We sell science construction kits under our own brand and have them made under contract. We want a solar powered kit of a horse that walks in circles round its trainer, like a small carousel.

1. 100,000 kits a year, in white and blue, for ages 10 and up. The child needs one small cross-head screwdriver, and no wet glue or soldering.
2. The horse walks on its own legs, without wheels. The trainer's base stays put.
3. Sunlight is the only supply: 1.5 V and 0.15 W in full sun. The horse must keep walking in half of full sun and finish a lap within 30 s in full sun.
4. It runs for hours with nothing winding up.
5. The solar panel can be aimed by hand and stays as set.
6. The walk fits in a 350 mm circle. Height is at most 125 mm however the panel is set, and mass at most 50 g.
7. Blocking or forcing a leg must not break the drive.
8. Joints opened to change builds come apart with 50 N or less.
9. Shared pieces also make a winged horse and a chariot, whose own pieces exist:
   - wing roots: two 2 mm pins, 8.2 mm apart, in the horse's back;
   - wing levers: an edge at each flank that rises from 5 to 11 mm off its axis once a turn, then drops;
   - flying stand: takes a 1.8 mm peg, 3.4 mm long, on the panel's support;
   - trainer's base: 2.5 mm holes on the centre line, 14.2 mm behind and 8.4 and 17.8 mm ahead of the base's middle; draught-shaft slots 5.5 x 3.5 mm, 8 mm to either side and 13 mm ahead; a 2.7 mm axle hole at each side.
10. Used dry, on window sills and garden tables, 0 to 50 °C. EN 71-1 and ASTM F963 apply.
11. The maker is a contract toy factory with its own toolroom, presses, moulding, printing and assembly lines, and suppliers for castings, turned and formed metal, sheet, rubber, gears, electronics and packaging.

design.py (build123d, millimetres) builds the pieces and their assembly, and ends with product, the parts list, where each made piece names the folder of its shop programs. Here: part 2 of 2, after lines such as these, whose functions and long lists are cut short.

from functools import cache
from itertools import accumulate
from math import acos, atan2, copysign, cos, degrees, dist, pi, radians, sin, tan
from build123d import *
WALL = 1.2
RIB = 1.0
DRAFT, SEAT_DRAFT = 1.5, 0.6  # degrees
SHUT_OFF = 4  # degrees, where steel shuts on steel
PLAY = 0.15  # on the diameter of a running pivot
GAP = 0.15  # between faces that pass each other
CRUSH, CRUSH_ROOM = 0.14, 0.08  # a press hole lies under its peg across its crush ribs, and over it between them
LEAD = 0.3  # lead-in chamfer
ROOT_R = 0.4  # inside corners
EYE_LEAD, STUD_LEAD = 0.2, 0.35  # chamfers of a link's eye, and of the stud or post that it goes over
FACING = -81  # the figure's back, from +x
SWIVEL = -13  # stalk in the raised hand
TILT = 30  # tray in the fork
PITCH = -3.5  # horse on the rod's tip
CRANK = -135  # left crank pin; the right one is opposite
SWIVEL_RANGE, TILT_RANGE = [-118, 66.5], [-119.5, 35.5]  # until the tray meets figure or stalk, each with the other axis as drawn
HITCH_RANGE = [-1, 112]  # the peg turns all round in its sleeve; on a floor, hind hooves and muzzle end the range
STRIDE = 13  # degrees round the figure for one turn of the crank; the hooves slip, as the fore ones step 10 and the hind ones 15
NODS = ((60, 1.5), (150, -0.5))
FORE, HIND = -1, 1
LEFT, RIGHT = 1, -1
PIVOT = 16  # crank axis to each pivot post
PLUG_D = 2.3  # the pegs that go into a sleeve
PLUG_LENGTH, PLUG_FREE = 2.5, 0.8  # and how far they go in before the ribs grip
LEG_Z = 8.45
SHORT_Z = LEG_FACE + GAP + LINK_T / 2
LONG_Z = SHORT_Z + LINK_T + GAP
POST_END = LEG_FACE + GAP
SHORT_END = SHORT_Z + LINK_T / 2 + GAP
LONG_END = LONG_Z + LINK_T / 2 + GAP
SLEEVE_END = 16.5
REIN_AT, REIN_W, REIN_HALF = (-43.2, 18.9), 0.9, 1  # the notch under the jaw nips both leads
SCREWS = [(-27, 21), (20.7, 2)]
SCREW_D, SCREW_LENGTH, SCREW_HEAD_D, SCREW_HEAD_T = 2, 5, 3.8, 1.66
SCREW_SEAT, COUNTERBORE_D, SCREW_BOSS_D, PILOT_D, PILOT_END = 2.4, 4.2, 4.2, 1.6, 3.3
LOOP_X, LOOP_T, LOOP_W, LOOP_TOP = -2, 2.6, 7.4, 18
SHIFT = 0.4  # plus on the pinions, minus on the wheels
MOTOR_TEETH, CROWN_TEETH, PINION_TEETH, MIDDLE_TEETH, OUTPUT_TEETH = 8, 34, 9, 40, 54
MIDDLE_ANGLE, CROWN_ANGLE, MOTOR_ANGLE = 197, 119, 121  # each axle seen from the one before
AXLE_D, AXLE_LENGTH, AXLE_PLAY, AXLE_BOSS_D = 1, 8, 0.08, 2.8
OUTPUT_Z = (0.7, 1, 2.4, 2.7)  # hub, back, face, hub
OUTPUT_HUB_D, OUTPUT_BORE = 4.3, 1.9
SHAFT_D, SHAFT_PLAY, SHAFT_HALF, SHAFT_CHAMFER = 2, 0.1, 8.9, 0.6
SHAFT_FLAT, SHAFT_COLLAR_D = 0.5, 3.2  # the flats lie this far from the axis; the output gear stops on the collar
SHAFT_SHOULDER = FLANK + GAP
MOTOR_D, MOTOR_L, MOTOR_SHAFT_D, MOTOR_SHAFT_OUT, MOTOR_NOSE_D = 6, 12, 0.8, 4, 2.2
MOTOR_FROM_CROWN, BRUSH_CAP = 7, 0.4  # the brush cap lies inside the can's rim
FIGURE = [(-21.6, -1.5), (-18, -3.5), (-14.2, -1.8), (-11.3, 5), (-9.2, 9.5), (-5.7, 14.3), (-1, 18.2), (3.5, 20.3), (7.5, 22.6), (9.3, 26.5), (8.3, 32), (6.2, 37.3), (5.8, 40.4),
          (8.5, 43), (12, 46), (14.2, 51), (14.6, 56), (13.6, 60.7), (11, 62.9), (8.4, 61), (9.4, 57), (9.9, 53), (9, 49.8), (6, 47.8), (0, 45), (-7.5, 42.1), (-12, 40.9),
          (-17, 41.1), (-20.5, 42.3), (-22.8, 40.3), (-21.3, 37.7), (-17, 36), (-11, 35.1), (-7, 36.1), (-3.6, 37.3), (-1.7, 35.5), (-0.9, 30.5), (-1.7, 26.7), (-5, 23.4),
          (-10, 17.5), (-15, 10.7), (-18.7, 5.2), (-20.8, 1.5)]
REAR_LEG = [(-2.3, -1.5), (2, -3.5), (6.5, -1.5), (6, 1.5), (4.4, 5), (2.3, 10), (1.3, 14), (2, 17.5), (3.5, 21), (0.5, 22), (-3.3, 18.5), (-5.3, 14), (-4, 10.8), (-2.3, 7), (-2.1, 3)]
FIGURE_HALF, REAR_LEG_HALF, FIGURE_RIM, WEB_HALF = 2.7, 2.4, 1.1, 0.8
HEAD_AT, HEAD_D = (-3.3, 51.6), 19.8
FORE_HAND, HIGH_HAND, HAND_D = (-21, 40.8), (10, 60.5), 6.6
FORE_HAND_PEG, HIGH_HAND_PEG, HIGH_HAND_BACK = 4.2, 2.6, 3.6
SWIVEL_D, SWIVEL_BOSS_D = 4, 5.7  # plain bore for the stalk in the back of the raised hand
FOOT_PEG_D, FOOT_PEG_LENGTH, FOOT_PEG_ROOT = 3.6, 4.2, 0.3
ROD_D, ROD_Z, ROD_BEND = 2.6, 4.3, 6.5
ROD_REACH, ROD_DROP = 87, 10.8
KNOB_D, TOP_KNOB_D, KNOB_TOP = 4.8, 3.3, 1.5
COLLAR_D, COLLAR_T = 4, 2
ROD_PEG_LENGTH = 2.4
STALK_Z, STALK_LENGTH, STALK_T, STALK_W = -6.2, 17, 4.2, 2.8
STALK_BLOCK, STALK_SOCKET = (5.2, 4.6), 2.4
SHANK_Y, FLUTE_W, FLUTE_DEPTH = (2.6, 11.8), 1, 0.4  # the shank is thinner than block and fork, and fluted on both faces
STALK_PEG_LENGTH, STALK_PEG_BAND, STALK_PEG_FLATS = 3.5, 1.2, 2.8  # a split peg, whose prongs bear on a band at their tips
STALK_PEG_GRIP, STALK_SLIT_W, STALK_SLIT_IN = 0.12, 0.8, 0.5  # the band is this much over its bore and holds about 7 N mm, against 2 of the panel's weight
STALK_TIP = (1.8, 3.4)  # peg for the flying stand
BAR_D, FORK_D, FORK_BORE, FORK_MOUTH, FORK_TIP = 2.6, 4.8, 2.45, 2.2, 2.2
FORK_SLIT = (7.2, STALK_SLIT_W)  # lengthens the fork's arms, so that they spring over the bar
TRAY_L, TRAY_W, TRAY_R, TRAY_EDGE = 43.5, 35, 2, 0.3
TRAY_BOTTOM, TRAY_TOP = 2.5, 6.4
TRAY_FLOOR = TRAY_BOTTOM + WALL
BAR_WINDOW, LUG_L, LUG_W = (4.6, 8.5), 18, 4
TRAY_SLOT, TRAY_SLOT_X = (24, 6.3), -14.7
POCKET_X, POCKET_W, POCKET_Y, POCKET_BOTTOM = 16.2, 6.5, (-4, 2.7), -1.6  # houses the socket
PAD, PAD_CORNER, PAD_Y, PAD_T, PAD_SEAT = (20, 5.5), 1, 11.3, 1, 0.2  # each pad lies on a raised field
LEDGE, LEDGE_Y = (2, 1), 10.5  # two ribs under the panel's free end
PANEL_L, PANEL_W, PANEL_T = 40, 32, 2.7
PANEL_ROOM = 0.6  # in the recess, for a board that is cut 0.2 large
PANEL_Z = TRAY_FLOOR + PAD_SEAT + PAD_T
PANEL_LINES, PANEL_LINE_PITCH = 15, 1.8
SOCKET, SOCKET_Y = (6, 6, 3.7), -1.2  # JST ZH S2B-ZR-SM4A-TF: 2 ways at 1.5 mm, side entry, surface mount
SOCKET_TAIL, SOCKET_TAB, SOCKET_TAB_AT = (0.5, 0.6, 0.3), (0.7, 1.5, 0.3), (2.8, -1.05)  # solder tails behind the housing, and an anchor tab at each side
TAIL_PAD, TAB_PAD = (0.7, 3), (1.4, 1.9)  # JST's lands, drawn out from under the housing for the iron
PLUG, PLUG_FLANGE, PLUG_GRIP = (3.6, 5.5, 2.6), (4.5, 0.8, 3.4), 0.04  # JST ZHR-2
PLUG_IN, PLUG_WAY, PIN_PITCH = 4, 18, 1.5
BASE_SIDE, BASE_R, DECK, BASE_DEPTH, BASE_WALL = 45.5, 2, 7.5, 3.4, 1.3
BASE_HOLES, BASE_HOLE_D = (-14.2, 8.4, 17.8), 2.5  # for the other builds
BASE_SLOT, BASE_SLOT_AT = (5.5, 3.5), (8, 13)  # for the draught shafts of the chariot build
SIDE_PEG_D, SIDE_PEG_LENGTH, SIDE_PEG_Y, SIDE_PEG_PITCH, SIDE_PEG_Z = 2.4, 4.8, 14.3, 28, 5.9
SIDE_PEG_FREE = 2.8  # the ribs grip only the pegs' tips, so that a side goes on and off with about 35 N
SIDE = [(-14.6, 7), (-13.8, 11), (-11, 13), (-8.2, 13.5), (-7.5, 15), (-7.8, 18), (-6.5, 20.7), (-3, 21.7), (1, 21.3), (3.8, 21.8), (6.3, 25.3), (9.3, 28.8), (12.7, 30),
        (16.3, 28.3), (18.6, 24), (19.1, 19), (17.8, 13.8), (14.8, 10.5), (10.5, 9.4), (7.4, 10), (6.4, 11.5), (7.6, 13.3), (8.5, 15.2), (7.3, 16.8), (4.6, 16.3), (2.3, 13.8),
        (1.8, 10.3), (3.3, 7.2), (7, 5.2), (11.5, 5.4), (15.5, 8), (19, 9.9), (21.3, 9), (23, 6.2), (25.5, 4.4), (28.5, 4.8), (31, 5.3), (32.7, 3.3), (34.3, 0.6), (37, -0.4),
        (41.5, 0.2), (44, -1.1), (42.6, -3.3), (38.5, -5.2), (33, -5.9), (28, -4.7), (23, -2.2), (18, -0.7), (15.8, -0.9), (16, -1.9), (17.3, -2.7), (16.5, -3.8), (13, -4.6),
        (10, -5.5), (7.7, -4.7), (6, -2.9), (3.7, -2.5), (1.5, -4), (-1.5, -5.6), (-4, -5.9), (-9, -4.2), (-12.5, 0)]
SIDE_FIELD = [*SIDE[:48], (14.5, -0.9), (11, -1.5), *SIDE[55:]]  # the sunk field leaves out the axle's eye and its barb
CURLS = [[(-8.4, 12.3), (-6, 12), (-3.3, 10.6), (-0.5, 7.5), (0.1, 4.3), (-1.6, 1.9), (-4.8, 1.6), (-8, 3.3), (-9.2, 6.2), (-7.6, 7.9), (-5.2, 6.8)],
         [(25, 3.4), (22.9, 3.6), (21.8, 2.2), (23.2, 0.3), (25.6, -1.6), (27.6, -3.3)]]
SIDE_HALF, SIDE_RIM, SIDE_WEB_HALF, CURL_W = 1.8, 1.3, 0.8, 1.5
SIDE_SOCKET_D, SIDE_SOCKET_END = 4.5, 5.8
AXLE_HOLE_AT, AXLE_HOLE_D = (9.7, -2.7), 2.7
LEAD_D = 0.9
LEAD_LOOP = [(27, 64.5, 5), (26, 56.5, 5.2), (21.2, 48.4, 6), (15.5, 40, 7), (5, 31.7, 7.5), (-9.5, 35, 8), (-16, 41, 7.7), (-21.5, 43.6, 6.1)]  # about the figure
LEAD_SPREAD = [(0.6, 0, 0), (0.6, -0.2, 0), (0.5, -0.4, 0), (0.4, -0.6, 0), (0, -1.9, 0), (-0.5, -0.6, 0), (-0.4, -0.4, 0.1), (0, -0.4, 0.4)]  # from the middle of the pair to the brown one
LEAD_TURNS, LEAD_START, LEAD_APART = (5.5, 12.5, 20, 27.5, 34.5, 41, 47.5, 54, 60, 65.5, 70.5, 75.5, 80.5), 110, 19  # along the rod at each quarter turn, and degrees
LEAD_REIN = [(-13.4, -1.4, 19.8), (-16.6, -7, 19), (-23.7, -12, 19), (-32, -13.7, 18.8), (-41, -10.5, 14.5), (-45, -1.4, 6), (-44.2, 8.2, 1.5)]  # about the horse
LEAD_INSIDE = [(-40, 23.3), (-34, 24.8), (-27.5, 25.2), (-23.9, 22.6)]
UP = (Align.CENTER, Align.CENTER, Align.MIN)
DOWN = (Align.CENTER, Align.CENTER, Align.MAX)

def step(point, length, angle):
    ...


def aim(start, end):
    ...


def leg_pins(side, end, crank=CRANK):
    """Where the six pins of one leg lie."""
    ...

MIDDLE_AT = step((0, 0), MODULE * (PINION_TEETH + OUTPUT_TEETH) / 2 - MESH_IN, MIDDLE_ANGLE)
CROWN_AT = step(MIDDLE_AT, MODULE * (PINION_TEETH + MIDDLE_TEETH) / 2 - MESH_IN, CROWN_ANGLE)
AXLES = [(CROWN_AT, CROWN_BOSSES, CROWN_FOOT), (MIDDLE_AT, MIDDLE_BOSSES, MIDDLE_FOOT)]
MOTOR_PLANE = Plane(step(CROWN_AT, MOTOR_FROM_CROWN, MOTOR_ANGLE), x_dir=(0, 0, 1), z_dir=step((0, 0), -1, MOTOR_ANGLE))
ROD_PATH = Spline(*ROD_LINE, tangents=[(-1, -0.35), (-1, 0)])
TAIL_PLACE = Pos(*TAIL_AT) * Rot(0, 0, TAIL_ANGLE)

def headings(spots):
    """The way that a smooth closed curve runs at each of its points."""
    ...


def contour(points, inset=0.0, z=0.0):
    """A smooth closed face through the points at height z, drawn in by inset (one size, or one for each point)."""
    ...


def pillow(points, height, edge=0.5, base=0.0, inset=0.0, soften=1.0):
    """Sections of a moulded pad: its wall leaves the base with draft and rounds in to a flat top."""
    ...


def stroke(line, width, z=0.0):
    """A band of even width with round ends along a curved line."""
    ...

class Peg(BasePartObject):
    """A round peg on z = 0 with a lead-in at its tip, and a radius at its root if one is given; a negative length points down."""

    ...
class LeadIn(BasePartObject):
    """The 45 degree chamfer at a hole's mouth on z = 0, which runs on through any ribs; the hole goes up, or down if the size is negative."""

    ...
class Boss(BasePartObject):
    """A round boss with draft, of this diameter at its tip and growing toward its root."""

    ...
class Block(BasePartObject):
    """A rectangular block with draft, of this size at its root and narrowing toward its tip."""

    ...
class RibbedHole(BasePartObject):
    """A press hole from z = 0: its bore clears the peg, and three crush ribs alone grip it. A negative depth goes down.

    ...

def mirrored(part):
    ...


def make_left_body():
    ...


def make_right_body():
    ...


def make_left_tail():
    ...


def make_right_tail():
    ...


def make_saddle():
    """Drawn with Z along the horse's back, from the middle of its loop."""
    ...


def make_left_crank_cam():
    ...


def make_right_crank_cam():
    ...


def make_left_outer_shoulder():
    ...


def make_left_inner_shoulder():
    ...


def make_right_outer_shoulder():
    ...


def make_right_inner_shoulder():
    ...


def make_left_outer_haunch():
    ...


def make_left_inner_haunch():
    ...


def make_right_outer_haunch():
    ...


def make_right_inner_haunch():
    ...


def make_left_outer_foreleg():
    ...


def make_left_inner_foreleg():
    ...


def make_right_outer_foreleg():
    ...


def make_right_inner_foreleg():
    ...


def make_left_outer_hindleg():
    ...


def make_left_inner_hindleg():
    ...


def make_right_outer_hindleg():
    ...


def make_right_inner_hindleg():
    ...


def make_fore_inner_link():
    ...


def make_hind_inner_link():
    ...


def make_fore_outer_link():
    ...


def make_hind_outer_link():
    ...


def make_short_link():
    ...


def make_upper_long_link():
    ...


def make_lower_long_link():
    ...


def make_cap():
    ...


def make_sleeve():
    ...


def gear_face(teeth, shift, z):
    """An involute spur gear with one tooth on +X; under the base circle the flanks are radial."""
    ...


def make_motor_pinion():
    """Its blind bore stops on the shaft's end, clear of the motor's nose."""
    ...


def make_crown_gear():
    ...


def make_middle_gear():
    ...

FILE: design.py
def make_output_gear():
    start, back, face, end = OUTPUT_Z
    with BuildPart() as gear:
        extrude(gear_face(OUTPUT_TEETH, -SHIFT, back), amount=face - back, dir=(0, 0, 1))
        with Locations((0, 0, start)):
            Cylinder(OUTPUT_HUB_D / 2, end - start, align=UP)
        Cylinder(OUTPUT_BORE / 2, AXLE_LENGTH, mode=Mode.SUBTRACT)
        with Locations((0, 0, start)):
            LeadIn(OUTPUT_BORE, LEAD)
    return gear.part


def make_crank_shaft():
    """Alike end for end. Its two flats lie in line, so that each cam goes on one way only and the crank pins stand opposite.

    There is no clutch: a leg that is forced turns the gears and the motor backward.
    """
    with BuildPart() as shaft:
        Cylinder(SHAFT_D / 2, 2 * SHAFT_HALF)  # knurled on both sides of the collar for the output gear; drawn smooth
        chamfer(shaft.edges().filter_by(GeomType.CIRCLE), SHAFT_CHAMFER)
        Cylinder(SHAFT_COLLAR_D / 2, 2 * OUTPUT_Z[0])
        for end in (-1, 1):
            with Locations((0, SHAFT_FLAT + SHAFT_D / 2, end * SHAFT_SHOULDER)):
                Box(SHAFT_D, SHAFT_D, SHAFT_HALF, align=UP if end > 0 else DOWN, mode=Mode.SUBTRACT)
    return shaft.part


def make_gear_axle():
    with BuildPart() as axle:
        Cylinder(AXLE_D / 2, AXLE_LENGTH, align=UP)
        chamfer(axle.edges().filter_by(GeomType.CIRCLE), 0.1)
    return axle.part


def make_motor_can():
    with BuildPart() as can:
        Cylinder(MOTOR_D / 2, MOTOR_L, align=DOWN)
        fillet(can.edges().group_by(Axis.Z)[-1], 0.4)
        Cylinder(MOTOR_NOSE_D / 2, 0.5, align=UP)
        with Locations((0, 0, -MOTOR_L)):
            Cylinder(MOTOR_D / 2 - 0.5, BRUSH_CAP, align=UP, mode=Mode.SUBTRACT)
        with Locations((0, 0, 0.5)):
            Hole(MOTOR_SHAFT_D / 2 + 0.03, MOTOR_L - 1.5)
    return can.part


def make_motor_rotor():
    with BuildPart() as rotor:
        with Locations((0, 0, MOTOR_SHAFT_OUT)):
            Cylinder(MOTOR_SHAFT_D / 2, MOTOR_SHAFT_OUT + MOTOR_L - 3, align=DOWN)
        chamfer(rotor.edges().group_by(Axis.Z)[-1], 0.1)
    return rotor.part


def make_screw():
    with BuildPart() as screw:
        with BuildSketch(Plane.XZ):
            Polygon((0, -SCREW_LENGTH), (0.2, -SCREW_LENGTH), (SCREW_D / 2, 1.6 - SCREW_LENGTH), (SCREW_D / 2, 0), (SCREW_HEAD_D / 2, 0), (SCREW_HEAD_D / 2, 0.96),
                    (1.3, SCREW_HEAD_T), (0, SCREW_HEAD_T), align=None)
        revolve(axis=Axis.Z)
        with Locations((0, 0, SCREW_HEAD_T)):
            for angle in (0, 90):
                Box(2, 0.5, 2, rotation=(0, 0, angle), mode=Mode.SUBTRACT)
    return screw.part


# ---------------------------------------------------------------- figure, rod and panel


def make_figure():
    with BuildPart() as fields:
        loft(pillow(REAR_LEG, -FIGURE_HALF, ROOT_R, FIGURE_HALF + WEB_HALF, FIGURE_RIM))
        extrude(contour(FIGURE, 0.2, WEB_HALF - 0.5), amount=2 * FIGURE_HALF, dir=(0, 0, 1), mode=Mode.SUBTRACT)  # the hip's rim runs on over the rear leg
        loft(pillow(FIGURE, -FIGURE_HALF, ROOT_R, FIGURE_HALF + WEB_HALF, FIGURE_RIM))
        split(bisect_by=Plane.ZX.offset(FIGURE_RIM))
    with BuildPart() as figure:
        loft(pillow(FIGURE, FIGURE_HALF, 0.3))
        loft(pillow(REAR_LEG, REAR_LEG_HALF, 0.3))
        split(bisect_by=Plane.ZX)
        add(fields.part, mode=Mode.SUBTRACT)
        with BuildPart() as head:
            with Locations(HEAD_AT):
                Boss(HEAD_D - 0.15, FIGURE_HALF + 0.1, 0)
            fillet(head.edges().sort_by(Axis.Z)[-1], 0.5)
        with BuildPart(mode=Mode.SUBTRACT) as face:
            with Locations(HEAD_AT):
                Boss(HEAD_D - 2 * FIGURE_RIM - 0.6, WEB_HALF, FIGURE_HALF + 1)
            fillet(face.edges().sort_by(Axis.Z)[0], 2 * ROOT_R)
        with BuildPart() as hands:
            with Locations(FORE_HAND, HIGH_HAND):
                Boss(HAND_D, FIGURE_HALF + 0.1, 0)
            fillet(hands.edges().group_by(Axis.Z)[-1], 0.4)
        mirror(about=Plane.XY)
        with Locations(HIGH_HAND):
            Boss(SWIVEL_BOSS_D, -HIGH_HAND_BACK, -FIGURE_HALF)
            Cylinder(SWIVEL_D / 2, HIGH_HAND_BACK, align=DOWN, mode=Mode.SUBTRACT)
            RibbedHole(HIGH_HAND_PEG, HIGH_HAND_BACK, aim(FORE_HAND, HIGH_HAND))
        with Locations((*FORE_HAND, -HIGH_HAND_BACK)):
            RibbedHole(FORE_HAND_PEG, 2 * HIGH_HAND_BACK)
        with Locations(Rot(90, 0, 0)):
            Peg(FOOT_PEG_D, FOOT_PEG_LENGTH, root=FOOT_PEG_ROOT)
    return figure.part


def make_rod():
    """Drawn about its knob; the reach is turned a little toward the way that the horse walks."""
    hand = FIGURE_HALF + 0.1 - ROD_Z
    far = (HIGH_HAND[0] - FORE_HAND[0], HIGH_HAND[1] - FORE_HAND[1])
    with BuildPart() as reach:
        with BuildSketch(Plane(ROD_PATH @ 0, z_dir=ROD_PATH % 0)):
            Circle(ROD_D / 2)
        sweep(path=ROD_PATH)
        with Locations(Pos(-ROD_REACH, -ROD_DROP) * Rot(0, 90, 0)):
            Peg(COLLAR_D, COLLAR_T, 0.6)
            Peg(PLUG_D, -PLUG_LENGTH)
    with BuildPart() as rod:
        add(reach.part, rotation=(0, ROD_BEND, 0))
        with Locations(Plane((0, 0, 0), z_dir=(*far, 0))):
            Cylinder(ROD_D / 2, dist((0, 0), far), align=UP)
        for at, diameter in (((0, 0), KNOB_D), (far, TOP_KNOB_D)):
            with BuildPart() as knob:
                with Locations((*at, hand)):
                    Cylinder(diameter / 2, KNOB_TOP - hand, align=UP)
                fillet(knob.edges().sort_by(Axis.Z)[-1], 1.2)
        with Locations((0, 0, hand)):
            Peg(FORE_HAND_PEG, -ROD_PEG_LENGTH)
        with Locations((0, 0, hand - ROD_PEG_LENGTH)):
            Boss(FORE_HAND_PEG - 2 * RIB - 0.2, ROD_PEG_LENGTH + 1, 0, mode=Mode.SUBTRACT)
        with Locations((*far, hand)):
            Peg(HIGH_HAND_PEG, -ROD_PEG_LENGTH)
    return rod.part


def make_stalk():
    """Drawn about its peg, which lies along X, with the fork's axis along Z."""
    with BuildPart() as stalk:
        with BuildSketch() as outline:
            RectangleRounded(*STALK_BLOCK, 0.5)
            Rectangle(STALK_W, STALK_LENGTH, align=(Align.CENTER, Align.MIN))
            with Locations((0, STALK_LENGTH)):
                Circle(FORK_D / 2)
                Rectangle(FORK_D - 0.4, FORK_TIP, align=(Align.CENTER, Align.MIN))
                Circle(FORK_BORE / 2, mode=Mode.SUBTRACT)  # the fork springs on the bar
                SlotOverall(*FORK_SLIT, rotation=90, mode=Mode.SUBTRACT)
                Polygon((-FORK_MOUTH / 2, 0), (FORK_MOUTH / 2, 0), (FORK_MOUTH / 2, 1.1), (BAR_D / 2 + 0.2, FORK_TIP + 0.3), (-BAR_D / 2 - 0.2, FORK_TIP + 0.3),
                        (-FORK_MOUTH / 2, 1.1), align=None, mode=Mode.SUBTRACT)
        extrude(amount=STALK_T / 2, both=True)
        for face in (-1, 1):
            with BuildSketch(Plane.XY.offset(face * STALK_W / 2)):
                with Locations((0, sum(SHANK_Y) / 2)):
                    Rectangle(2 * STALK_W, SHANK_Y[1] - SHANK_Y[0])
            extrude(amount=face * STALK_T, mode=Mode.SUBTRACT)
            with BuildSketch(Plane.XY.offset(face * STALK_W / 2)):
                with Locations((0, sum(SHANK_Y) / 2)):
                    SlotOverall(SHANK_Y[1] - SHANK_Y[0] - RIB, FLUTE_W, rotation=90)
            extrude(amount=-face * FLUTE_DEPTH, mode=Mode.SUBTRACT)
        with Locations((0, 0, STALK_T / 2)):
            Box(STALK_SOCKET, STALK_SOCKET, STALK_T - WALL, align=DOWN, mode=Mode.SUBTRACT)
        with BuildPart():  # the split peg springs in the raised hand
            with Locations(Pos(-STALK_BLOCK[0] / 2, 0) * Rot(0, -90, 0)):
                Cylinder((SWIVEL_D - CRUSH_ROOM) / 2, STALK_PEG_LENGTH - STALK_PEG_BAND, align=UP)
                with Locations((0, 0, STALK_PEG_LENGTH - STALK_PEG_BAND)):
                    Peg(SWIVEL_D + STALK_PEG_GRIP, STALK_PEG_BAND, STUD_LEAD)
            Box(4 * STALK_BLOCK[0], 2 * SWIVEL_D, STALK_PEG_FLATS, mode=Mode.INTERSECT)
        with BuildSketch():
            with Locations((-STALK_BLOCK[0] / 2 - STALK_PEG_LENGTH, 0)):
                SlotOverall(2 * (STALK_PEG_LENGTH + STALK_SLIT_IN), STALK_SLIT_W)
        extrude(amount=STALK_T, both=True, mode=Mode.SUBTRACT)
        with Locations(Pos(0, -STALK_BLOCK[1] / 2) * Rot(90, 0, 0)):
            Peg(*STALK_TIP)
    return stalk.part


def make_tray():
    """Drawn about its bar, which lies along X, with the cells toward +Z."""
    pocket_l, pocket_y = POCKET_Y[1] - POCKET_Y[0], sum(POCKET_Y) / 2
    with BuildPart() as tray:
        Block(TRAY_L, TRAY_W, TRAY_TOP, TRAY_BOTTOM, corner=TRAY_R)
        fillet(tray.edges().group_by(Axis.Z)[0], 0.5)
        fillet(tray.edges().group_by(Axis.Z)[-1], TRAY_EDGE)
        with BuildPart() as lug:
            Block(LUG_L, LUG_W + 0.2, TRAY_BOTTOM, -LUG_W / 2, corner=1.5)
            fillet(lug.edges().group_by(Axis.Z)[0], 1.2)
        with Locations((POCKET_X, pocket_y + WALL / 2)):
            Block(POCKET_W + 2 * WALL, pocket_l + WALL, TRAY_BOTTOM, POCKET_BOTTOM, SHUT_OFF, 0.5)
        with BuildPart(mode=Mode.SUBTRACT) as recess:
            Block(PANEL_L + PANEL_ROOM, PANEL_W + PANEL_ROOM, TRAY_TOP, TRAY_FLOOR, corner=0.7)
            fillet(recess.edges().group_by(Axis.Z)[0], ROOT_R)
        with Locations((0, -PAD_Y), (0, PAD_Y)):
            Block(PAD[0] + PANEL_ROOM, PAD[1] + PANEL_ROOM, TRAY_FLOOR, TRAY_FLOOR + PAD_SEAT, corner=PAD_CORNER)
        with Locations(*[((LEDGE[0] - PANEL_L - PANEL_ROOM) / 2 - 0.2, way * LEDGE_Y) for way in (-1, 1)]):
            Block(*LEDGE, TRAY_FLOOR, PANEL_Z - GAP)
        with Locations(*[(way * (BAR_WINDOW[0] + LUG_L) / 4, 0) for way in (-1, 1)]):  # the lugs are cored from above
            Block((LUG_L - BAR_WINDOW[0]) / 2 - 2 * WALL, LUG_W - 2 * RIB, TRAY_FLOOR, WALL - LUG_W / 2, corner=0.6, mode=Mode.SUBTRACT)
        Block(*BAR_WINDOW, TRAY_FLOOR, -LUG_W, SEAT_DRAFT, mode=Mode.SUBTRACT)
        Cylinder(BAR_D / 2, BAR_WINDOW[0] + 0.4, rotation=(0, 90, 0))
        with BuildSketch(Plane.XY.offset(TRAY_FLOOR)):
            with Locations((TRAY_SLOT_X, 0)):
                SlotOverall(*TRAY_SLOT, rotation=90)
        extrude(amount=-WALL, mode=Mode.SUBTRACT)
        with Locations((POCKET_X, POCKET_Y[1] - PLUG_WAY / 2)):
            Block(POCKET_W, PLUG_WAY, TRAY_FLOOR, POCKET_BOTTOM + WALL, mode=Mode.SUBTRACT)
    return tray.part


def make_foam_pad():
    with BuildPart() as pad:
        with BuildSketch():
            RectangleRounded(*PAD, PAD_CORNER)
        extrude(amount=PAD_T)
    return pad.part


@cache
def make_panel_conductors():
    """The cells' fingers and bus bar under the resin, and on the back the socket's two lands and two for its anchor tabs."""
    with BuildPart() as conductors:
        with BuildSketch(Plane.XY.offset(PANEL_T)):
            with GridLocations(0, PANEL_LINE_PITCH, 1, PANEL_LINES):
                Rectangle(PANEL_L - 6, 0.15)
            with Locations((PANEL_L / 2 - 3, 0)):
                Rectangle(0.8, PANEL_LINES * PANEL_LINE_PITCH - 1)
        extrude(amount=-0.2)
        with Locations((POCKET_X, SOCKET_Y)):
            with Locations(*[(way * PIN_PITCH / 2, SOCKET[1] / 2) for way in (-1, 1)]):
                Box(*TAIL_PAD, 0.1, align=UP)
            with Locations(*[(way * SOCKET_TAB_AT[0], SOCKET_TAB_AT[1]) for way in (-1, 1)]):
                Box(*TAB_PAD, 0.1, align=UP)
    return conductors.part


def make_solar_panel():
    with BuildPart() as panel:
        with BuildSketch():
            RectangleRounded(PANEL_L, PANEL_W, 0.6)
        extrude(amount=PANEL_T / 2)
        Box(PANEL_L - 0.6, PANEL_W - 0.6, PANEL_T, align=UP)
        fillet(panel.edges().group_by(Axis.Z)[-1], PANEL_T / 2 - 0.1)  # the resin's meniscus
        add(make_panel_conductors(), mode=Mode.SUBTRACT)
    return panel.part


def make_socket():
    """Lies under z = 0, its mouth toward -Y."""
    with BuildPart() as socket:
        Box(*SOCKET, align=DOWN)
        with Locations(*[(way * PIN_PITCH / 2, (SOCKET[1] + SOCKET_TAIL[1]) / 2) for way in (-1, 1)]):
            Box(*SOCKET_TAIL, align=DOWN)
        with Locations(*[(way * SOCKET_TAB_AT[0], SOCKET_TAB_AT[1]) for way in (-1, 1)]):
            Box(*SOCKET_TAB, align=DOWN)
        with Locations((0, -SOCKET[1] / 2, -SOCKET[2] / 2)):
            Box(PLUG[0] - PLUG_GRIP, 2 * PLUG_IN, PLUG[2] - PLUG_GRIP, mode=Mode.SUBTRACT)
            with Locations((0, 0, -SOCKET[2] / 2)):
                Box(1.2, 2 * PLUG_IN, SOCKET[2], mode=Mode.SUBTRACT)  # keyway
            with Locations(*[(way * PIN_PITCH / 2, PLUG_IN - 1.5) for way in (-1, 1)]):
                Box(0.5, 3, 0.5)
    return socket.part


def make_plug():
    """About the middle of its mating face, the wires toward -Y."""
    with BuildPart() as plug:
        with Locations((0, -PLUG[1] / 2)):
            Box(*PLUG)
            with Locations((0, 0, -PLUG[2] / 2)):
                Box(1.1, PLUG[1], PLUG_FLANGE[2] - PLUG[2])  # key
        with Locations((0, PLUG_FLANGE[1] / 2 - PLUG[1])):
            Box(*PLUG_FLANGE)
        with Locations(*[(way * PIN_PITCH / 2, 0) for way in (-1, 1)]):
            Box(0.5, 6.4, 0.5, mode=Mode.SUBTRACT)
    return plug.part


# ---------------------------------------------------------------- sledge


def make_base():
    """Drawn about the figure's hole in the deck, its front toward +Y."""
    pegs = SIDE_PEG_Z - DECK
    with BuildPart() as base:
        for end in (0, -BASE_DEPTH):
            Block(BASE_SIDE, BASE_SIDE, pegs, end, corner=BASE_R)
        fillet(base.edges().group_by(Axis.Z)[-1], 0.4)
        with BuildPart(mode=Mode.SUBTRACT) as hollow:
            Block(BASE_SIDE - 2 * BASE_WALL, BASE_SIDE - 2 * BASE_WALL, -BASE_DEPTH, -BASE_WALL, corner=BASE_R - BASE_WALL)
            fillet(hollow.edges().group_by(Axis.Z)[-1], ROOT_R)
        for y, diameter in ((0, FOOT_PEG_D + PLAY), *[(y, BASE_HOLE_D) for y in BASE_HOLES]):
            with Locations((0, y)):
                Boss(diameter + 2 * RIB, -FOOT_PEG_LENGTH, -WALL)
                Hole(diameter / 2)
        LeadIn(FOOT_PEG_D + PLAY, -LEAD)
        front = BASE_SLOT_AT[1] + BASE_SLOT[1] / 2 + WALL / 2, (BASE_SIDE - BASE_WALL) / 2
        with Locations(*[(way * BASE_SLOT_AT[0], sum(front) / 2) for way in (-1, 1)]):  # ribs from the slots' cheeks to the front wall
            Block(WALL, front[1] - front[0], -WALL, WALL / 2 - BASE_DEPTH)
        with Locations(*[(way * BASE_SLOT_AT[0], BASE_SLOT_AT[1]) for way in (-1, 1)]):
            with Locations(*[(0, way * (BASE_SLOT[1] + WALL) / 2, -WALL) for way in (-1, 1)]):  # cheeks that hold a draught shaft
                Box(BASE_SLOT[0] - 1, WALL, BASE_DEPTH - WALL, align=DOWN)
            Box(*BASE_SLOT, 2 * BASE_DEPTH, mode=Mode.SUBTRACT)
        for way in (-1, 1):
            with Locations(*[Pos(way * (BASE_SIDE / 2 - 0.5), SIDE_PEG_Y - k * SIDE_PEG_PITCH, pegs) * Rot(0, way * 90, 0) for k in (0, 1)]):
                Peg(SIDE_PEG_D, SIDE_PEG_LENGTH + 0.5)
        with Locations(*[(way * (BASE_SIDE - BASE_WALL) / 2, SIDE_PEG_Y - AXLE_HOLE_AT[0], SIDE_PEG_Z + AXLE_HOLE_AT[1] - DECK) for way in (-1, 1)]):
            Cylinder(AXLE_HOLE_D / 2 + GAP, 2 * BASE_WALL, rotation=(0, 90, 0), mode=Mode.SUBTRACT)  # notches in the skirt over the chariot's axle
    return base.part


@cache
def make_left_side():
    """Drawn about its front socket, X toward its tail and the sockets toward -Z."""
    with BuildPart() as side:
        loft(pillow(SIDE, SIDE_HALF, 0.35))
        extrude(contour(SIDE_FIELD, SIDE_RIM, SIDE_WEB_HALF), amount=SIDE_HALF, dir=(0, 0, 1), mode=Mode.SUBTRACT)
        for curl in CURLS:
            extrude(stroke(curl, CURL_W, SIDE_WEB_HALF), amount=SIDE_HALF - SIDE_WEB_HALF - 0.1, dir=(0, 0, 1))
        with Locations(AXLE_HOLE_AT):
            Cylinder(AXLE_HOLE_D / 2 + RIB, SIDE_HALF - 0.1, align=UP)
        mirror(about=Plane.XY)
        with Locations((0, 0), (SIDE_PEG_PITCH, 0)):
            Boss(SIDE_SOCKET_D, -SIDE_SOCKET_END, -SIDE_WEB_HALF)
        for x, along in ((0, None), (SIDE_PEG_PITCH, 0)):
            with Locations((x, 0, -SIDE_SOCKET_END)):
                RibbedHole(SIDE_PEG_D, SIDE_PEG_LENGTH + 0.1, along, SIDE_PEG_FREE, EYE_LEAD)
        with Locations(AXLE_HOLE_AT):
            Hole(AXLE_HOLE_D / 2)
    return side.part


def make_right_side():
    return mirrored(make_left_side())


# ---------------------------------------------------------------- where the pieces lie

FIGURE_AT = Pos(0, 0, DECK) * Rot(0, 0, FACING) * Rot(90, 0, 0)
ROD_AT = FIGURE_AT * Pos(*FORE_HAND, ROD_Z)
REACH_AT = ROD_AT * Rot(0, ROD_BEND, 0)
HORSE_AT = REACH_AT * Pos(-ROD_REACH, -ROD_DROP) * Rot(0, 90, 0) * Rot(0, 0, PITCH) * Pos(PIVOT, 0, -SLEEVE_END)
MOTOR_AT = HORSE_AT * MOTOR_PLANE.location
SWIVEL_AT = FIGURE_AT * Pos(*HIGH_HAND, STALK_Z) * Rot(0, 0, SWIVEL)
TRAY_AT = SWIVEL_AT * Pos(0, STALK_LENGTH) * Rot(TILT - 90, 0, 0)
SOCKET_AT = TRAY_AT * Pos(POCKET_X, SOCKET_Y, PANEL_Z)
PLUG_AT = SOCKET_AT * Pos(0, PLUG_IN - SOCKET[1] / 2, -SOCKET[2] / 2)
CAM_AT = HORSE_AT * Rot(0, 0, CRANK + 90)
CROWN_TURN = CROWN_ANGLE + (CROWN_ANGLE - MIDDLE_ANGLE) * MIDDLE_TEETH / PINION_TEETH  # each gear stands with its teeth in the gaps of the next
ROTOR_TURN = 180 / MOTOR_TEETH - (CROWN_TURN - MOTOR_ANGLE) * CROWN_TEETH / MOTOR_TEETH
LEGS = [(LEFT, FORE), (LEFT, HIND), (RIGHT, FORE), (RIGHT, HIND)]


def link_at(leg, start, end, layer=LEG_Z, flip=False):
    """Places a piece that is drawn from its first pin toward its second."""
    pins = leg_pins(*leg)
    return HORSE_AT * Pos(*pins[start], leg[0] * layer) * Rot(0, 0, aim(pins[start], pins[end])) * Rot(180 * flip, 0, 0)


def pin_at(leg, pin, layer):
    """A frame on one of a leg's pins, its Z outward."""
    return HORSE_AT * Pos(*leg_pins(*leg)[pin], leg[0] * layer) * Rot(90 - 90 * leg[0], 0, 0)


def side_at(side):
    return Pos(-side * (BASE_SIDE / 2 + SIDE_SOCKET_END), SIDE_PEG_Y, SIDE_PEG_Z) * Rot(0, 0, -90) * Rot(90, 0, 0)


def point(frame, x=0, y=0, z=0):
    return [round(v, 4) for v in (frame * Pos(x, y, z)).position]


def way(frame, *along):
    return [round(v, 6) for v in ((frame * Pos(*along)).position - frame.position).normalized()]

def lead(pole):
    """The way of the brown (1) or black (-1) lead from the plug to the motor's brush cap."""
    pair = -pole * (LEAD_D + 0.1) / 2
    spots = [("panel", point(PLUG_AT, pole * PIN_PITCH / 2, -PLUG[1] - out, -drop)) for out, drop in ((0, 0), (4, 2))]
    spots += [("figure", point(FIGURE_AT, *(Vector(middle) + Vector(spread) * pole))) for middle, spread in zip(LEAD_LOOP, LEAD_SPREAD)]
    for quarter, along in enumerate(LEAD_TURNS):
        middle, (z, y) = ROD_PATH @ (along / ROD_PATH.length), step((0, 0), (ROD_D + LEAD_D) / 2 + 0.3, LEAD_START + 90 * quarter - pole * LEAD_APART)
        spots.append(("figure", point(REACH_AT, middle.X, middle.Y + y, z)))
    spots += [("horse", point(HORSE_AT, x - pair * (x < -2 * PIVOT), y, z + pair)) for x, y, z in LEAD_REIN]
    spots += [("horse", point(HORSE_AT, x, y, pair)) for x, y in [(REIN_AT[0], REIN_AT[1] - 3), (REIN_AT[0], REIN_AT[1] + 1), *LEAD_INSIDE]]
    spots.append(("horse", point(MOTOR_AT, 2 * pair, 0, BRUSH_CAP - MOTOR_L)))
    ways = [way(PLUG_AT, 0, -1, 0), *headings([Vector(at) for _, at in spots])[1:-1], way(MOTOR_AT, 0, 0, 1)]
    return [[body, at, [round(v, 3) for v in along]] for (body, at), along in zip(spots, ways)]


if __name__ == "__main__":
    LF, LH, RF, RH = LEGS
    cap, sleeve, screw, axle, pad, short_link = make_cap(), make_sleeve(), make_screw(), make_gear_axle(), make_foam_pad(), make_short_link()
    upper_long_link, lower_long_link = make_upper_long_link(), make_lower_long_link()
    fore_inner_link, hind_inner_link, fore_outer_link, hind_outer_link = make_fore_inner_link(), make_hind_inner_link(), make_fore_outer_link(), make_hind_outer_link()
    assembly = Compound(children=[
        Pos(0, 0, DECK) * make_base(),  # Base-1
        side_at(LEFT) * make_left_side(),  # Left side-1
        side_at(RIGHT) * make_right_side(),  # Right side-1
        FIGURE_AT * make_figure(),  # Figure-1
        ROD_AT * make_rod(),  # Rod-1
        SWIVEL_AT * Rot(0, 90, 0) * make_stalk(),  # Stalk-1
        TRAY_AT * make_tray(),  # Tray-1
        *[TRAY_AT * Pos(0, k * PAD_Y, TRAY_FLOOR + PAD_SEAT) * pad for k in (-1, 1)],  # Foam pad
        TRAY_AT * Pos(0, 0, PANEL_Z) * make_solar_panel(),  # Solar panel-1
        TRAY_AT * Pos(0, 0, PANEL_Z) * make_panel_conductors(),  # Solar panel conductors-1
        SOCKET_AT * make_socket(),  # Socket-1
        PLUG_AT * make_plug(),  # Plug-1
        HORSE_AT * make_left_body(),  # Left body-1
        HORSE_AT * make_right_body(),  # Right body-1
        HORSE_AT * TAIL_PLACE * make_left_tail(),  # Left tail-1
        HORSE_AT * TAIL_PLACE * make_right_tail(),  # Right tail-1
        HORSE_AT * Pos(LOOP_X, 0) * Rot(0, 90, 0) * make_saddle(),  # Saddle-1
        *[HORSE_AT * Pos(*at, -SCREW_SEAT) * Rot(180, 0, 0) * screw for at in SCREWS],  # Screw
        MOTOR_AT * make_motor_can(),  # Motor can-1
        MOTOR_AT * make_motor_rotor(),  # Motor rotor-1
        MOTOR_AT * Rot(0, 0, ROTOR_TURN) * make_motor_pinion(),  # Motor pinion-1
        *[HORSE_AT * Pos(*at, foot) * axle for at, _, foot in AXLES],  # Gear axle
        HORSE_AT * Pos(*CROWN_AT) * Rot(0, 0, CROWN_TURN) * make_crown_gear(),  # Crown gear-1
        HORSE_AT * Pos(*MIDDLE_AT) * Rot(0, 0, MIDDLE_ANGLE) * make_middle_gear(),  # Middle gear-1
        HORSE_AT * Rot(0, 0, MIDDLE_ANGLE) * make_output_gear(),  # Output gear-1
        CAM_AT * make_crank_shaft(),  # Crank shaft-1
        CAM_AT * make_left_crank_cam(),  # Left crank cam-1
        CAM_AT * make_right_crank_cam(),  # Right crank cam-1
        link_at(LF, "pivot", "top") * make_left_outer_shoulder(),  # Left outer shoulder-1
        link_at(LF, "pivot", "top") * make_left_inner_shoulder(),  # Left inner shoulder-1
        link_at(LH, "pivot", "top") * make_left_outer_haunch(),  # Left outer haunch-1
        link_at(LH, "pivot", "top") * make_left_inner_haunch(),  # Left inner haunch-1
        link_at(RF, "pivot", "top") * make_right_outer_shoulder(),  # Right outer shoulder-1
        link_at(RF, "pivot", "top") * make_right_inner_shoulder(),  # Right inner shoulder-1
        link_at(RH, "pivot", "top") * make_right_outer_haunch(),  # Right outer haunch-1
        link_at(RH, "pivot", "top") * make_right_inner_haunch(),  # Right inner haunch-1
        link_at(LF, "knee", "hock") * make_left_outer_foreleg(),  # Left outer foreleg-1
        link_at(LF, "knee", "hock") * make_left_inner_foreleg(),  # Left inner foreleg-1
        link_at(LH, "knee", "hock") * make_left_outer_hindleg(),  # Left outer hindleg-1
        link_at(LH, "knee", "hock") * make_left_inner_hindleg(),  # Left inner hindleg-1
        link_at(RF, "knee", "hock") * make_right_outer_foreleg(),  # Right outer foreleg-1
        link_at(RF, "knee", "hock") * make_right_inner_foreleg(),  # Right inner foreleg-1
        link_at(RH, "knee", "hock") * make_right_outer_hindleg(),  # Right outer hindleg-1
        link_at(RH, "knee", "hock") * make_right_inner_hindleg(),  # Right inner hindleg-1
        *[link_at(leg, "pivot", "knee") * fore_inner_link for leg in (LF, RF)],  # Fore inner link
        *[link_at(leg, "pivot", "knee") * hind_inner_link for leg in (LH, RH)],  # Hind inner link
        *[link_at(leg, "outer", "hock") * fore_outer_link for leg in (LF, RF)],  # Fore outer link
        *[link_at(leg, "outer", "hock") * hind_outer_link for leg in (LH, RH)],  # Hind outer link
        *[link_at(leg, "throw", "top", SHORT_Z, leg[1] == FORE) * short_link for leg in LEGS],  # Short link
        *[link_at(leg, "throw", "knee", LONG_Z, leg[1] == FORE) * upper_long_link for leg in (LF, RH)],  # Upper long link
        *[link_at(leg, "throw", "knee", LONG_Z, leg[1] == FORE) * lower_long_link for leg in (LH, RF)],  # Lower long link
        *[pin_at(leg, "top", SHORT_END) * cap for leg in LEGS],  # Cap
        *[pin_at(leg, "knee", LONG_END) * cap for leg in LEGS],  # Cap
        *[pin_at(leg, "throw", LONG_END) * cap for leg in (LF, RF)],  # Cap
        *[pin_at(leg, "pivot", POST_END) * cap for leg in (LH, RH)],  # Cap
        *[pin_at(leg, "pivot", (POST_END + SLEEVE_END) / 2) * sleeve for leg in (LF, RF)],  # Sleeve
    ])

    ACROSS, INWARD = way(HORSE_AT, 0, 0, 1), way(HORSE_AT, 0, 0, -1)
    WHITE, BLUE = "#f4f1ea plastic", "#0868c0 plastic"
    WHITE_PIECES = ["Figure", "Left body", "Right body", "Left tail", "Right tail", "Left crank cam", "Right crank cam", "Cap", "Sleeve",
                    *[f"{end} {face} link" for end in ("Fore", "Hind") for face in ("inner", "outer")],
                    *[f"{side} {face} {part}" for side in ("Left", "Right") for face in ("outer", "inner") for part in ("shoulder", "haunch", "foreleg", "hindleg")]]
    BLUE_PIECES = ["Base", "Left side", "Right side", "Rod", "Stalk", "Tray", "Saddle", "Short link", "Upper long link", "Lower long link"]
    MOTOR = "coreless motor 6 x 12, shaft 0.8, 1.2 V 40 mA, 9000 rpm"
    PANEL = "small solar panel 1.5 V 100 mA, 40 x 32, epoxy"
    bodies, joints, loops, joins, leg_groups, leg_steps = {}, [], [], [], [], []

    def made(names, material, finish):
        return {name: {"folder": name.lower().replace(" ", "_"), "material": material, "finish": finish} for name in names}

    def hinge(name, on, moves, at, axis=ACROSS, **more):
        return {"name": name, "type": "hinge", "on": on, "moves": moves, "at": at, "axis": axis, **more}

    for number, leg in enumerate(LEGS, 1):
        side, end = {LEFT: "Left", RIGHT: "Right"}[leg[0]], {FORE: "Fore", HIND: "Hind"}[leg[1]]
        name, copy = f"{side} {end}".lower(), 1 if leg[0] == LEFT else 2
        plates, shins = ([f"{side} {face} {part}-1" for face in ("inner", "outer")] for part in {FORE: ("shoulder", "foreleg"), HIND: ("haunch", "hindleg")}[leg[1]])
        inner, outer, short = f"{end} inner link-{copy}", f"{end} outer link-{copy}", f"Short link-{number}"
        long = f"{'Upper' if leg in (LF, RH) else 'Lower'} long link-{copy}"
        top_cap, knee_cap = f"Cap-{number}", f"Cap-{number + 4}"
        at = lambda pin, layer=LEG_Z: point(pin_at(leg, pin, layer))
        bodies |= {f"{name} plate": [*plates, top_cap], f"{name} inner link": [inner], f"{name} outer link": [outer], f"{name} shin": [*shins, knee_cap],
                   f"{name} short link": [short], f"{name} long link": [long]}
        joints += [hinge(f"{name} hip", "horse", f"{name} plate", at("pivot")), hinge(f"{name} thigh", "horse", f"{name} inner link", at("pivot")),
                   hinge(f"{name} tendon", f"{name} plate", f"{name} outer link", at("outer")), hinge(f"{name} knee", f"{name} inner link", f"{name} shin", at("knee")),
                   hinge(f"{name} short eye", "crank", f"{name} short link", at("throw", SHORT_Z)), hinge(f"{name} long eye", "crank", f"{name} long link", at("throw", LONG_Z))]
        loops += [{"between": [f"{name} short link", f"{name} plate"], "at": at("top", SHORT_Z), "axis": ACROSS},
                  {"between": [f"{name} long link", f"{name} shin"], "at": at("knee", LONG_Z), "axis": ACROSS},
                  {"between": [f"{name} outer link", f"{name} shin"], "at": at("hock"), "axis": ACROSS}]
        joins += [[*plates, "press"], [*shins, "press"], [top_cap, plates[1], "press"], [knee_cap, shins[1], "press"]]
        out, back = (ACROSS, INWARD)[::leg[0]]
        leg_groups.append({"group": f"{name} leg", "steps": [{"put": [shins[0]]}, {"put": [inner, outer], "from": out, "travel": 8}, {"put": [shins[1]], "from": out, "travel": 8},
                                                             {"put": [plates[0]], "from": back, "travel": 8}, {"put": [plates[1]], "from": out, "travel": 8}]})
        leg_steps.append({"put": [f"@{name} leg"], "from": out, "travel": 15})

    def flank(out, *copies):
        return [{"put": list(together), "from": out, "travel": 12} for together in copies]

    TRAY_UP, FIGURE_LEFT = way(TRAY_AT, 0, 0, 1), way(FIGURE_AT, 0, 0, 1)
    product = {
        "name": "Solar horse trainer, walking toy robot kit",
        "yearly": 100000,
        "pieces": {
            **made(WHITE_PIECES, "ABS", WHITE),
            **made(BLUE_PIECES, "ABS", BLUE),
            **made(["Motor pinion", "Crown gear", "Middle gear"], "PA6", "white plastic"),
            **made(["Output gear"], "acetal (POM)", "white plastic"),
            **made(["Crank shaft"], "cold-heading steel C10C", "nickel"),
            **made(["Foam pad"], "foam", "white foam"),
            "Screw": {"bought": "TAPPING 2x5"},
            "Gear axle": {"bought": "ISO2338 1x8"},
            "Motor can": {"bought": MOTOR, "material": "steel, nickel plated", "finish": "nickel", "grams": 1.33},
            "Motor rotor": {"bought": MOTOR, "material": "stainless steel", "finish": "steel", "grams": 0.07},
            "Solar panel": {"bought": PANEL, "material": "silicon cells on fibreglass, under epoxy", "finish": "#2b2220 plastic", "grams": 6},
            "Solar panel conductors": {"bought": PANEL, "material": "tinned copper", "finish": "tinned", "grams": 0.1},
            "Socket": {"bought": "JST ZH socket S2B-ZR-SM4A-TF, 2 ways, side entry, surface mount, 1 A", "material": "PA9T with tinned brass pins and tabs", "finish": "black plastic", "grams": 0.15},
            "Plug": {"bought": "JST ZH plug ZHR-2, 2 ways, keyed, 1 A", "material": "PA66 with tinned bronze contacts", "finish": "black plastic", "grams": 0.07},
        },
        "bodies": {
            "sledge": ["Base-1", "Left side-1", "Right side-1"],
            "figure": ["Figure-1", "Rod-1"],
            "stalk": ["Stalk-1"],
            "panel": ["Tray-1", "Foam pad-1", "Foam pad-2", "Solar panel-1", "Solar panel conductors-1", "Socket-1", "Plug-1"],
            "horse": ["Left body-1", "Right body-1", "Left tail-1", "Right tail-1", "Saddle-1", "Screw-1", "Screw-2", "Motor can-1", "Gear axle-1", "Gear axle-2",
                      "Cap-11", "Cap-12", "Sleeve-1", "Sleeve-2"],
            "rotor": ["Motor rotor-1", "Motor pinion-1"],
            "crown gear": ["Crown gear-1"],
            "middle gear": ["Middle gear-1"],
            "crank": ["Crank shaft-1", "Output gear-1", "Left crank cam-1", "Right crank cam-1", "Cap-9", "Cap-10"],
            **bodies,
        },
        "joins": [
            ["Left side-1", "Base-1", "press"], ["Right side-1", "Base-1", "press"], ["Rod-1", "Figure-1", "press"], ["Tray-1", "Stalk-1", "snap"],
            *[[f"Foam pad-{k}", other, "glue"] for k in (1, 2) for other in ("Tray-1", "Solar panel-1")],  # the pads are self-adhesive on both faces
            ["Socket-1", "Solar panel conductors-1", "solder"],  # both tails and both anchor tabs, by iron, before the panel goes into the tray
            ["Plug-1", "Socket-1", "press"],  # held by its contacts and friction lock, and pulled out by hand
            ["Left tail-1", "Right tail-1", "press"], ["Right tail-1", "Right body-1", "press"],
            ["Motor pinion-1", "Motor rotor-1", "press"],
            *[[f"Gear axle-{k}", f"{side} body-1", "press"] for k in (1, 2) for side in ("Left", "Right")],
            *[[other, "Crank shaft-1", "press"] for other in ("Output gear-1", "Left crank cam-1", "Right crank cam-1")],
            ["Cap-9", "Left crank cam-1", "press"], ["Cap-10", "Right crank cam-1", "press"], ["Cap-11", "Left body-1", "press"], ["Cap-12", "Right body-1", "press"],
            ["Sleeve-1", "Left body-1", "press"], ["Sleeve-2", "Right body-1", "press"],
            *joins,
        ],
        "joints": [
            hinge("circle", "sledge", "figure", [0, 0, DECK], [0, 0, 1], lifts_off=True),
            hinge("swivel", "figure", "stalk", point(SWIVEL_AT), FIGURE_LEFT, range=SWIVEL_RANGE, holds_by=["Stalk-1", "Figure-1"]),
            hinge("tilt", "stalk", "panel", point(TRAY_AT), way(TRAY_AT, 1, 0, 0), range=TILT_RANGE, holds_by=["Stalk-1", "Tray-1"]),
            hinge("hitch", "figure", "horse", point(HORSE_AT, -PIVOT, 0, SLEEVE_END), range=HITCH_RANGE, holds_by=["Rod-1", "Sleeve-1"]),
            hinge("crank", "horse", "crank", point(HORSE_AT)),
            hinge("middle gear", "horse", "middle gear", point(HORSE_AT, *MIDDLE_AT)),
            hinge("crown gear", "horse", "crown gear", point(HORSE_AT, *CROWN_AT)),
            hinge("motor", "horse", "rotor", point(MOTOR_AT), way(MOTOR_AT, 0, 0, -1)),
            *joints,
        ],
        "stops": [*[{"joint": "swivel", "at": end, "between": ["Tray-1", "Figure-1"]} for end in SWIVEL_RANGE],
                  *[{"joint": "tilt", "at": end, "between": ["Tray-1", other]} for end, other in zip(TILT_RANGE, ("Stalk-1", "Figure-1"))]],
        "loops": loops,
        "couples": [
            {"follows": "middle gear", "drive": "crank", "ratio": -OUTPUT_TEETH / PINION_TEETH, "between": ["Middle gear-1", "Output gear-1"]},
            {"follows": "crown gear", "drive": "middle gear", "ratio": -MIDDLE_TEETH / PINION_TEETH, "between": ["Crown gear-1", "Middle gear-1"]},
            {"follows": "motor", "drive": "crown gear", "ratio": CROWN_TEETH / MOTOR_TEETH, "between": ["Motor pinion-1", "Crown gear-1"]},
        ],
        # The motor gives 0.025 N mm at 40 mA and 0.065 on the panel's 100 mA; the gears keep 0.7 of that.
        "drives": [{"joint": "crank", "by": ["Motor can-1", "Motor rotor-1"], "rated": 0.002, "peak": 0.005, "speed": 475}],
        # Electrics: one rail, 1.5 V and 100 mA at most, from the panel's pads through the keyed JST ZH socket and plug (1 A).
        # The motor (1.2 V, 40 mA running) hangs straight on it by the brown (plus) and black (minus) leads of 30 AWG (0.5 A).
        # There is no driver, switch, sensor or cell: shade stops the horse.
        "cables": [{"d": LEAD_D, "finish": "#6b3a32 plastic", "through": lead(1)}, {"d": LEAD_D, "finish": "black plastic", "through": lead(-1)}],
        "order": [
            {"put": ["Base-1"]},
            {"put": ["Left side-1"], "from": [-1, 0, 0], "travel": 8},
            {"put": ["Right side-1"], "from": [1, 0, 0], "travel": 8},
            {"group": "cells", "steps": [{"put": ["Solar panel-1", "Solar panel conductors-1"]}, {"put": ["Socket-1"], "from": way(TRAY_AT, 0, 0, -1), "travel": 6}]},
            {"group": "solar module", "steps": [{"put": ["Tray-1"]}, {"put": ["Stalk-1"], "from": way(SWIVEL_AT, 0, -1, 0), "travel": 12},
                                                *flank(TRAY_UP, ["Foam pad-1", "Foam pad-2"], ["@cells"]),
                                                {"put": ["Plug-1"], "path": [[5 * v for v in way(TRAY_AT, 0, -1, 0)], [-10 * v for v in TRAY_UP]]}]},
            {"group": "trainer", "steps": [{"put": ["Figure-1"]}, {"put": ["Rod-1"], "from": FIGURE_LEFT, "travel": 10},
                                           {"put": ["@solar module"], "from": way(FIGURE_AT, 0, 0, -1), "travel": 25}]},
            {"put": ["@trainer"], "from": [0, 0, 1], "travel": 40},
            {"group": "motor", "steps": [{"put": ["Motor can-1", "Motor rotor-1"]}, {"put": ["Motor pinion-1"], "from": way(MOTOR_AT, 0, 0, 1), "travel": 6}]},
            {"group": "crank shaft", "steps": [{"put": ["Crank shaft-1"]}, {"put": ["Output gear-1"], "from": ACROSS, "travel": 10}]},
            {"group": "tail", "steps": [{"put": ["Right tail-1"]}, {"put": ["Left tail-1"], "from": ACROSS, "travel": 5}]},
            *leg_groups,
            {"group": "horse", "steps": [
                {"put": ["Right body-1"]},
                *flank(ACROSS, ["Gear axle-1", "Gear axle-2"], ["Crown gear-1"], ["Middle gear-1"]),
                {"put": ["@crank shaft"], "from": ACROSS, "travel": 18},
                *flank(ACROSS, ["@motor"], ["@tail"], ["Saddle-1"], ["Left body-1"]),
                *flank(INWARD, ["Screw-1", "Screw-2"], ["Right crank cam-1"]),
                *flank(ACROSS, ["Left crank cam-1"]),
                *leg_steps,
                *flank(ACROSS, ["Short link-2"], ["Short link-1"], ["Lower long link-1"], ["Upper long link-1"], [f"Cap-{k}" for k in (1, 2, 5, 6, 9, 11)], ["Sleeve-1"]),
                *flank(INWARD, ["Short link-3"], ["Short link-4"], ["Lower long link-2"], ["Upper long link-2"], [f"Cap-{k}" for k in (3, 4, 7, 8, 10, 12)], ["Sleeve-2"]),
            ]},
            {"put": ["@horse"], "from": INWARD, "travel": 15},
        ],
        "show": [
            {"move": {"tilt": -45, "swivel": 13, "hitch": 0}, "seconds": 1},
            {"move": {"tilt": -10, "swivel": -5, "hitch": 0}, "seconds": 0.6},
            *[{"move": {"crank": turned, "circle": round(turned * STRIDE / 360, 2), "hitch": nod}, "seconds": 0.19, "steady": True}
              for turned, nod in ((180 * pace + at, nod) for pace in range(14) for at, nod in NODS)],
        ],
        "spec": {"size": [None, None, 104], "grams": 40, "volts": 1.5, "watts": 0.15},
    }
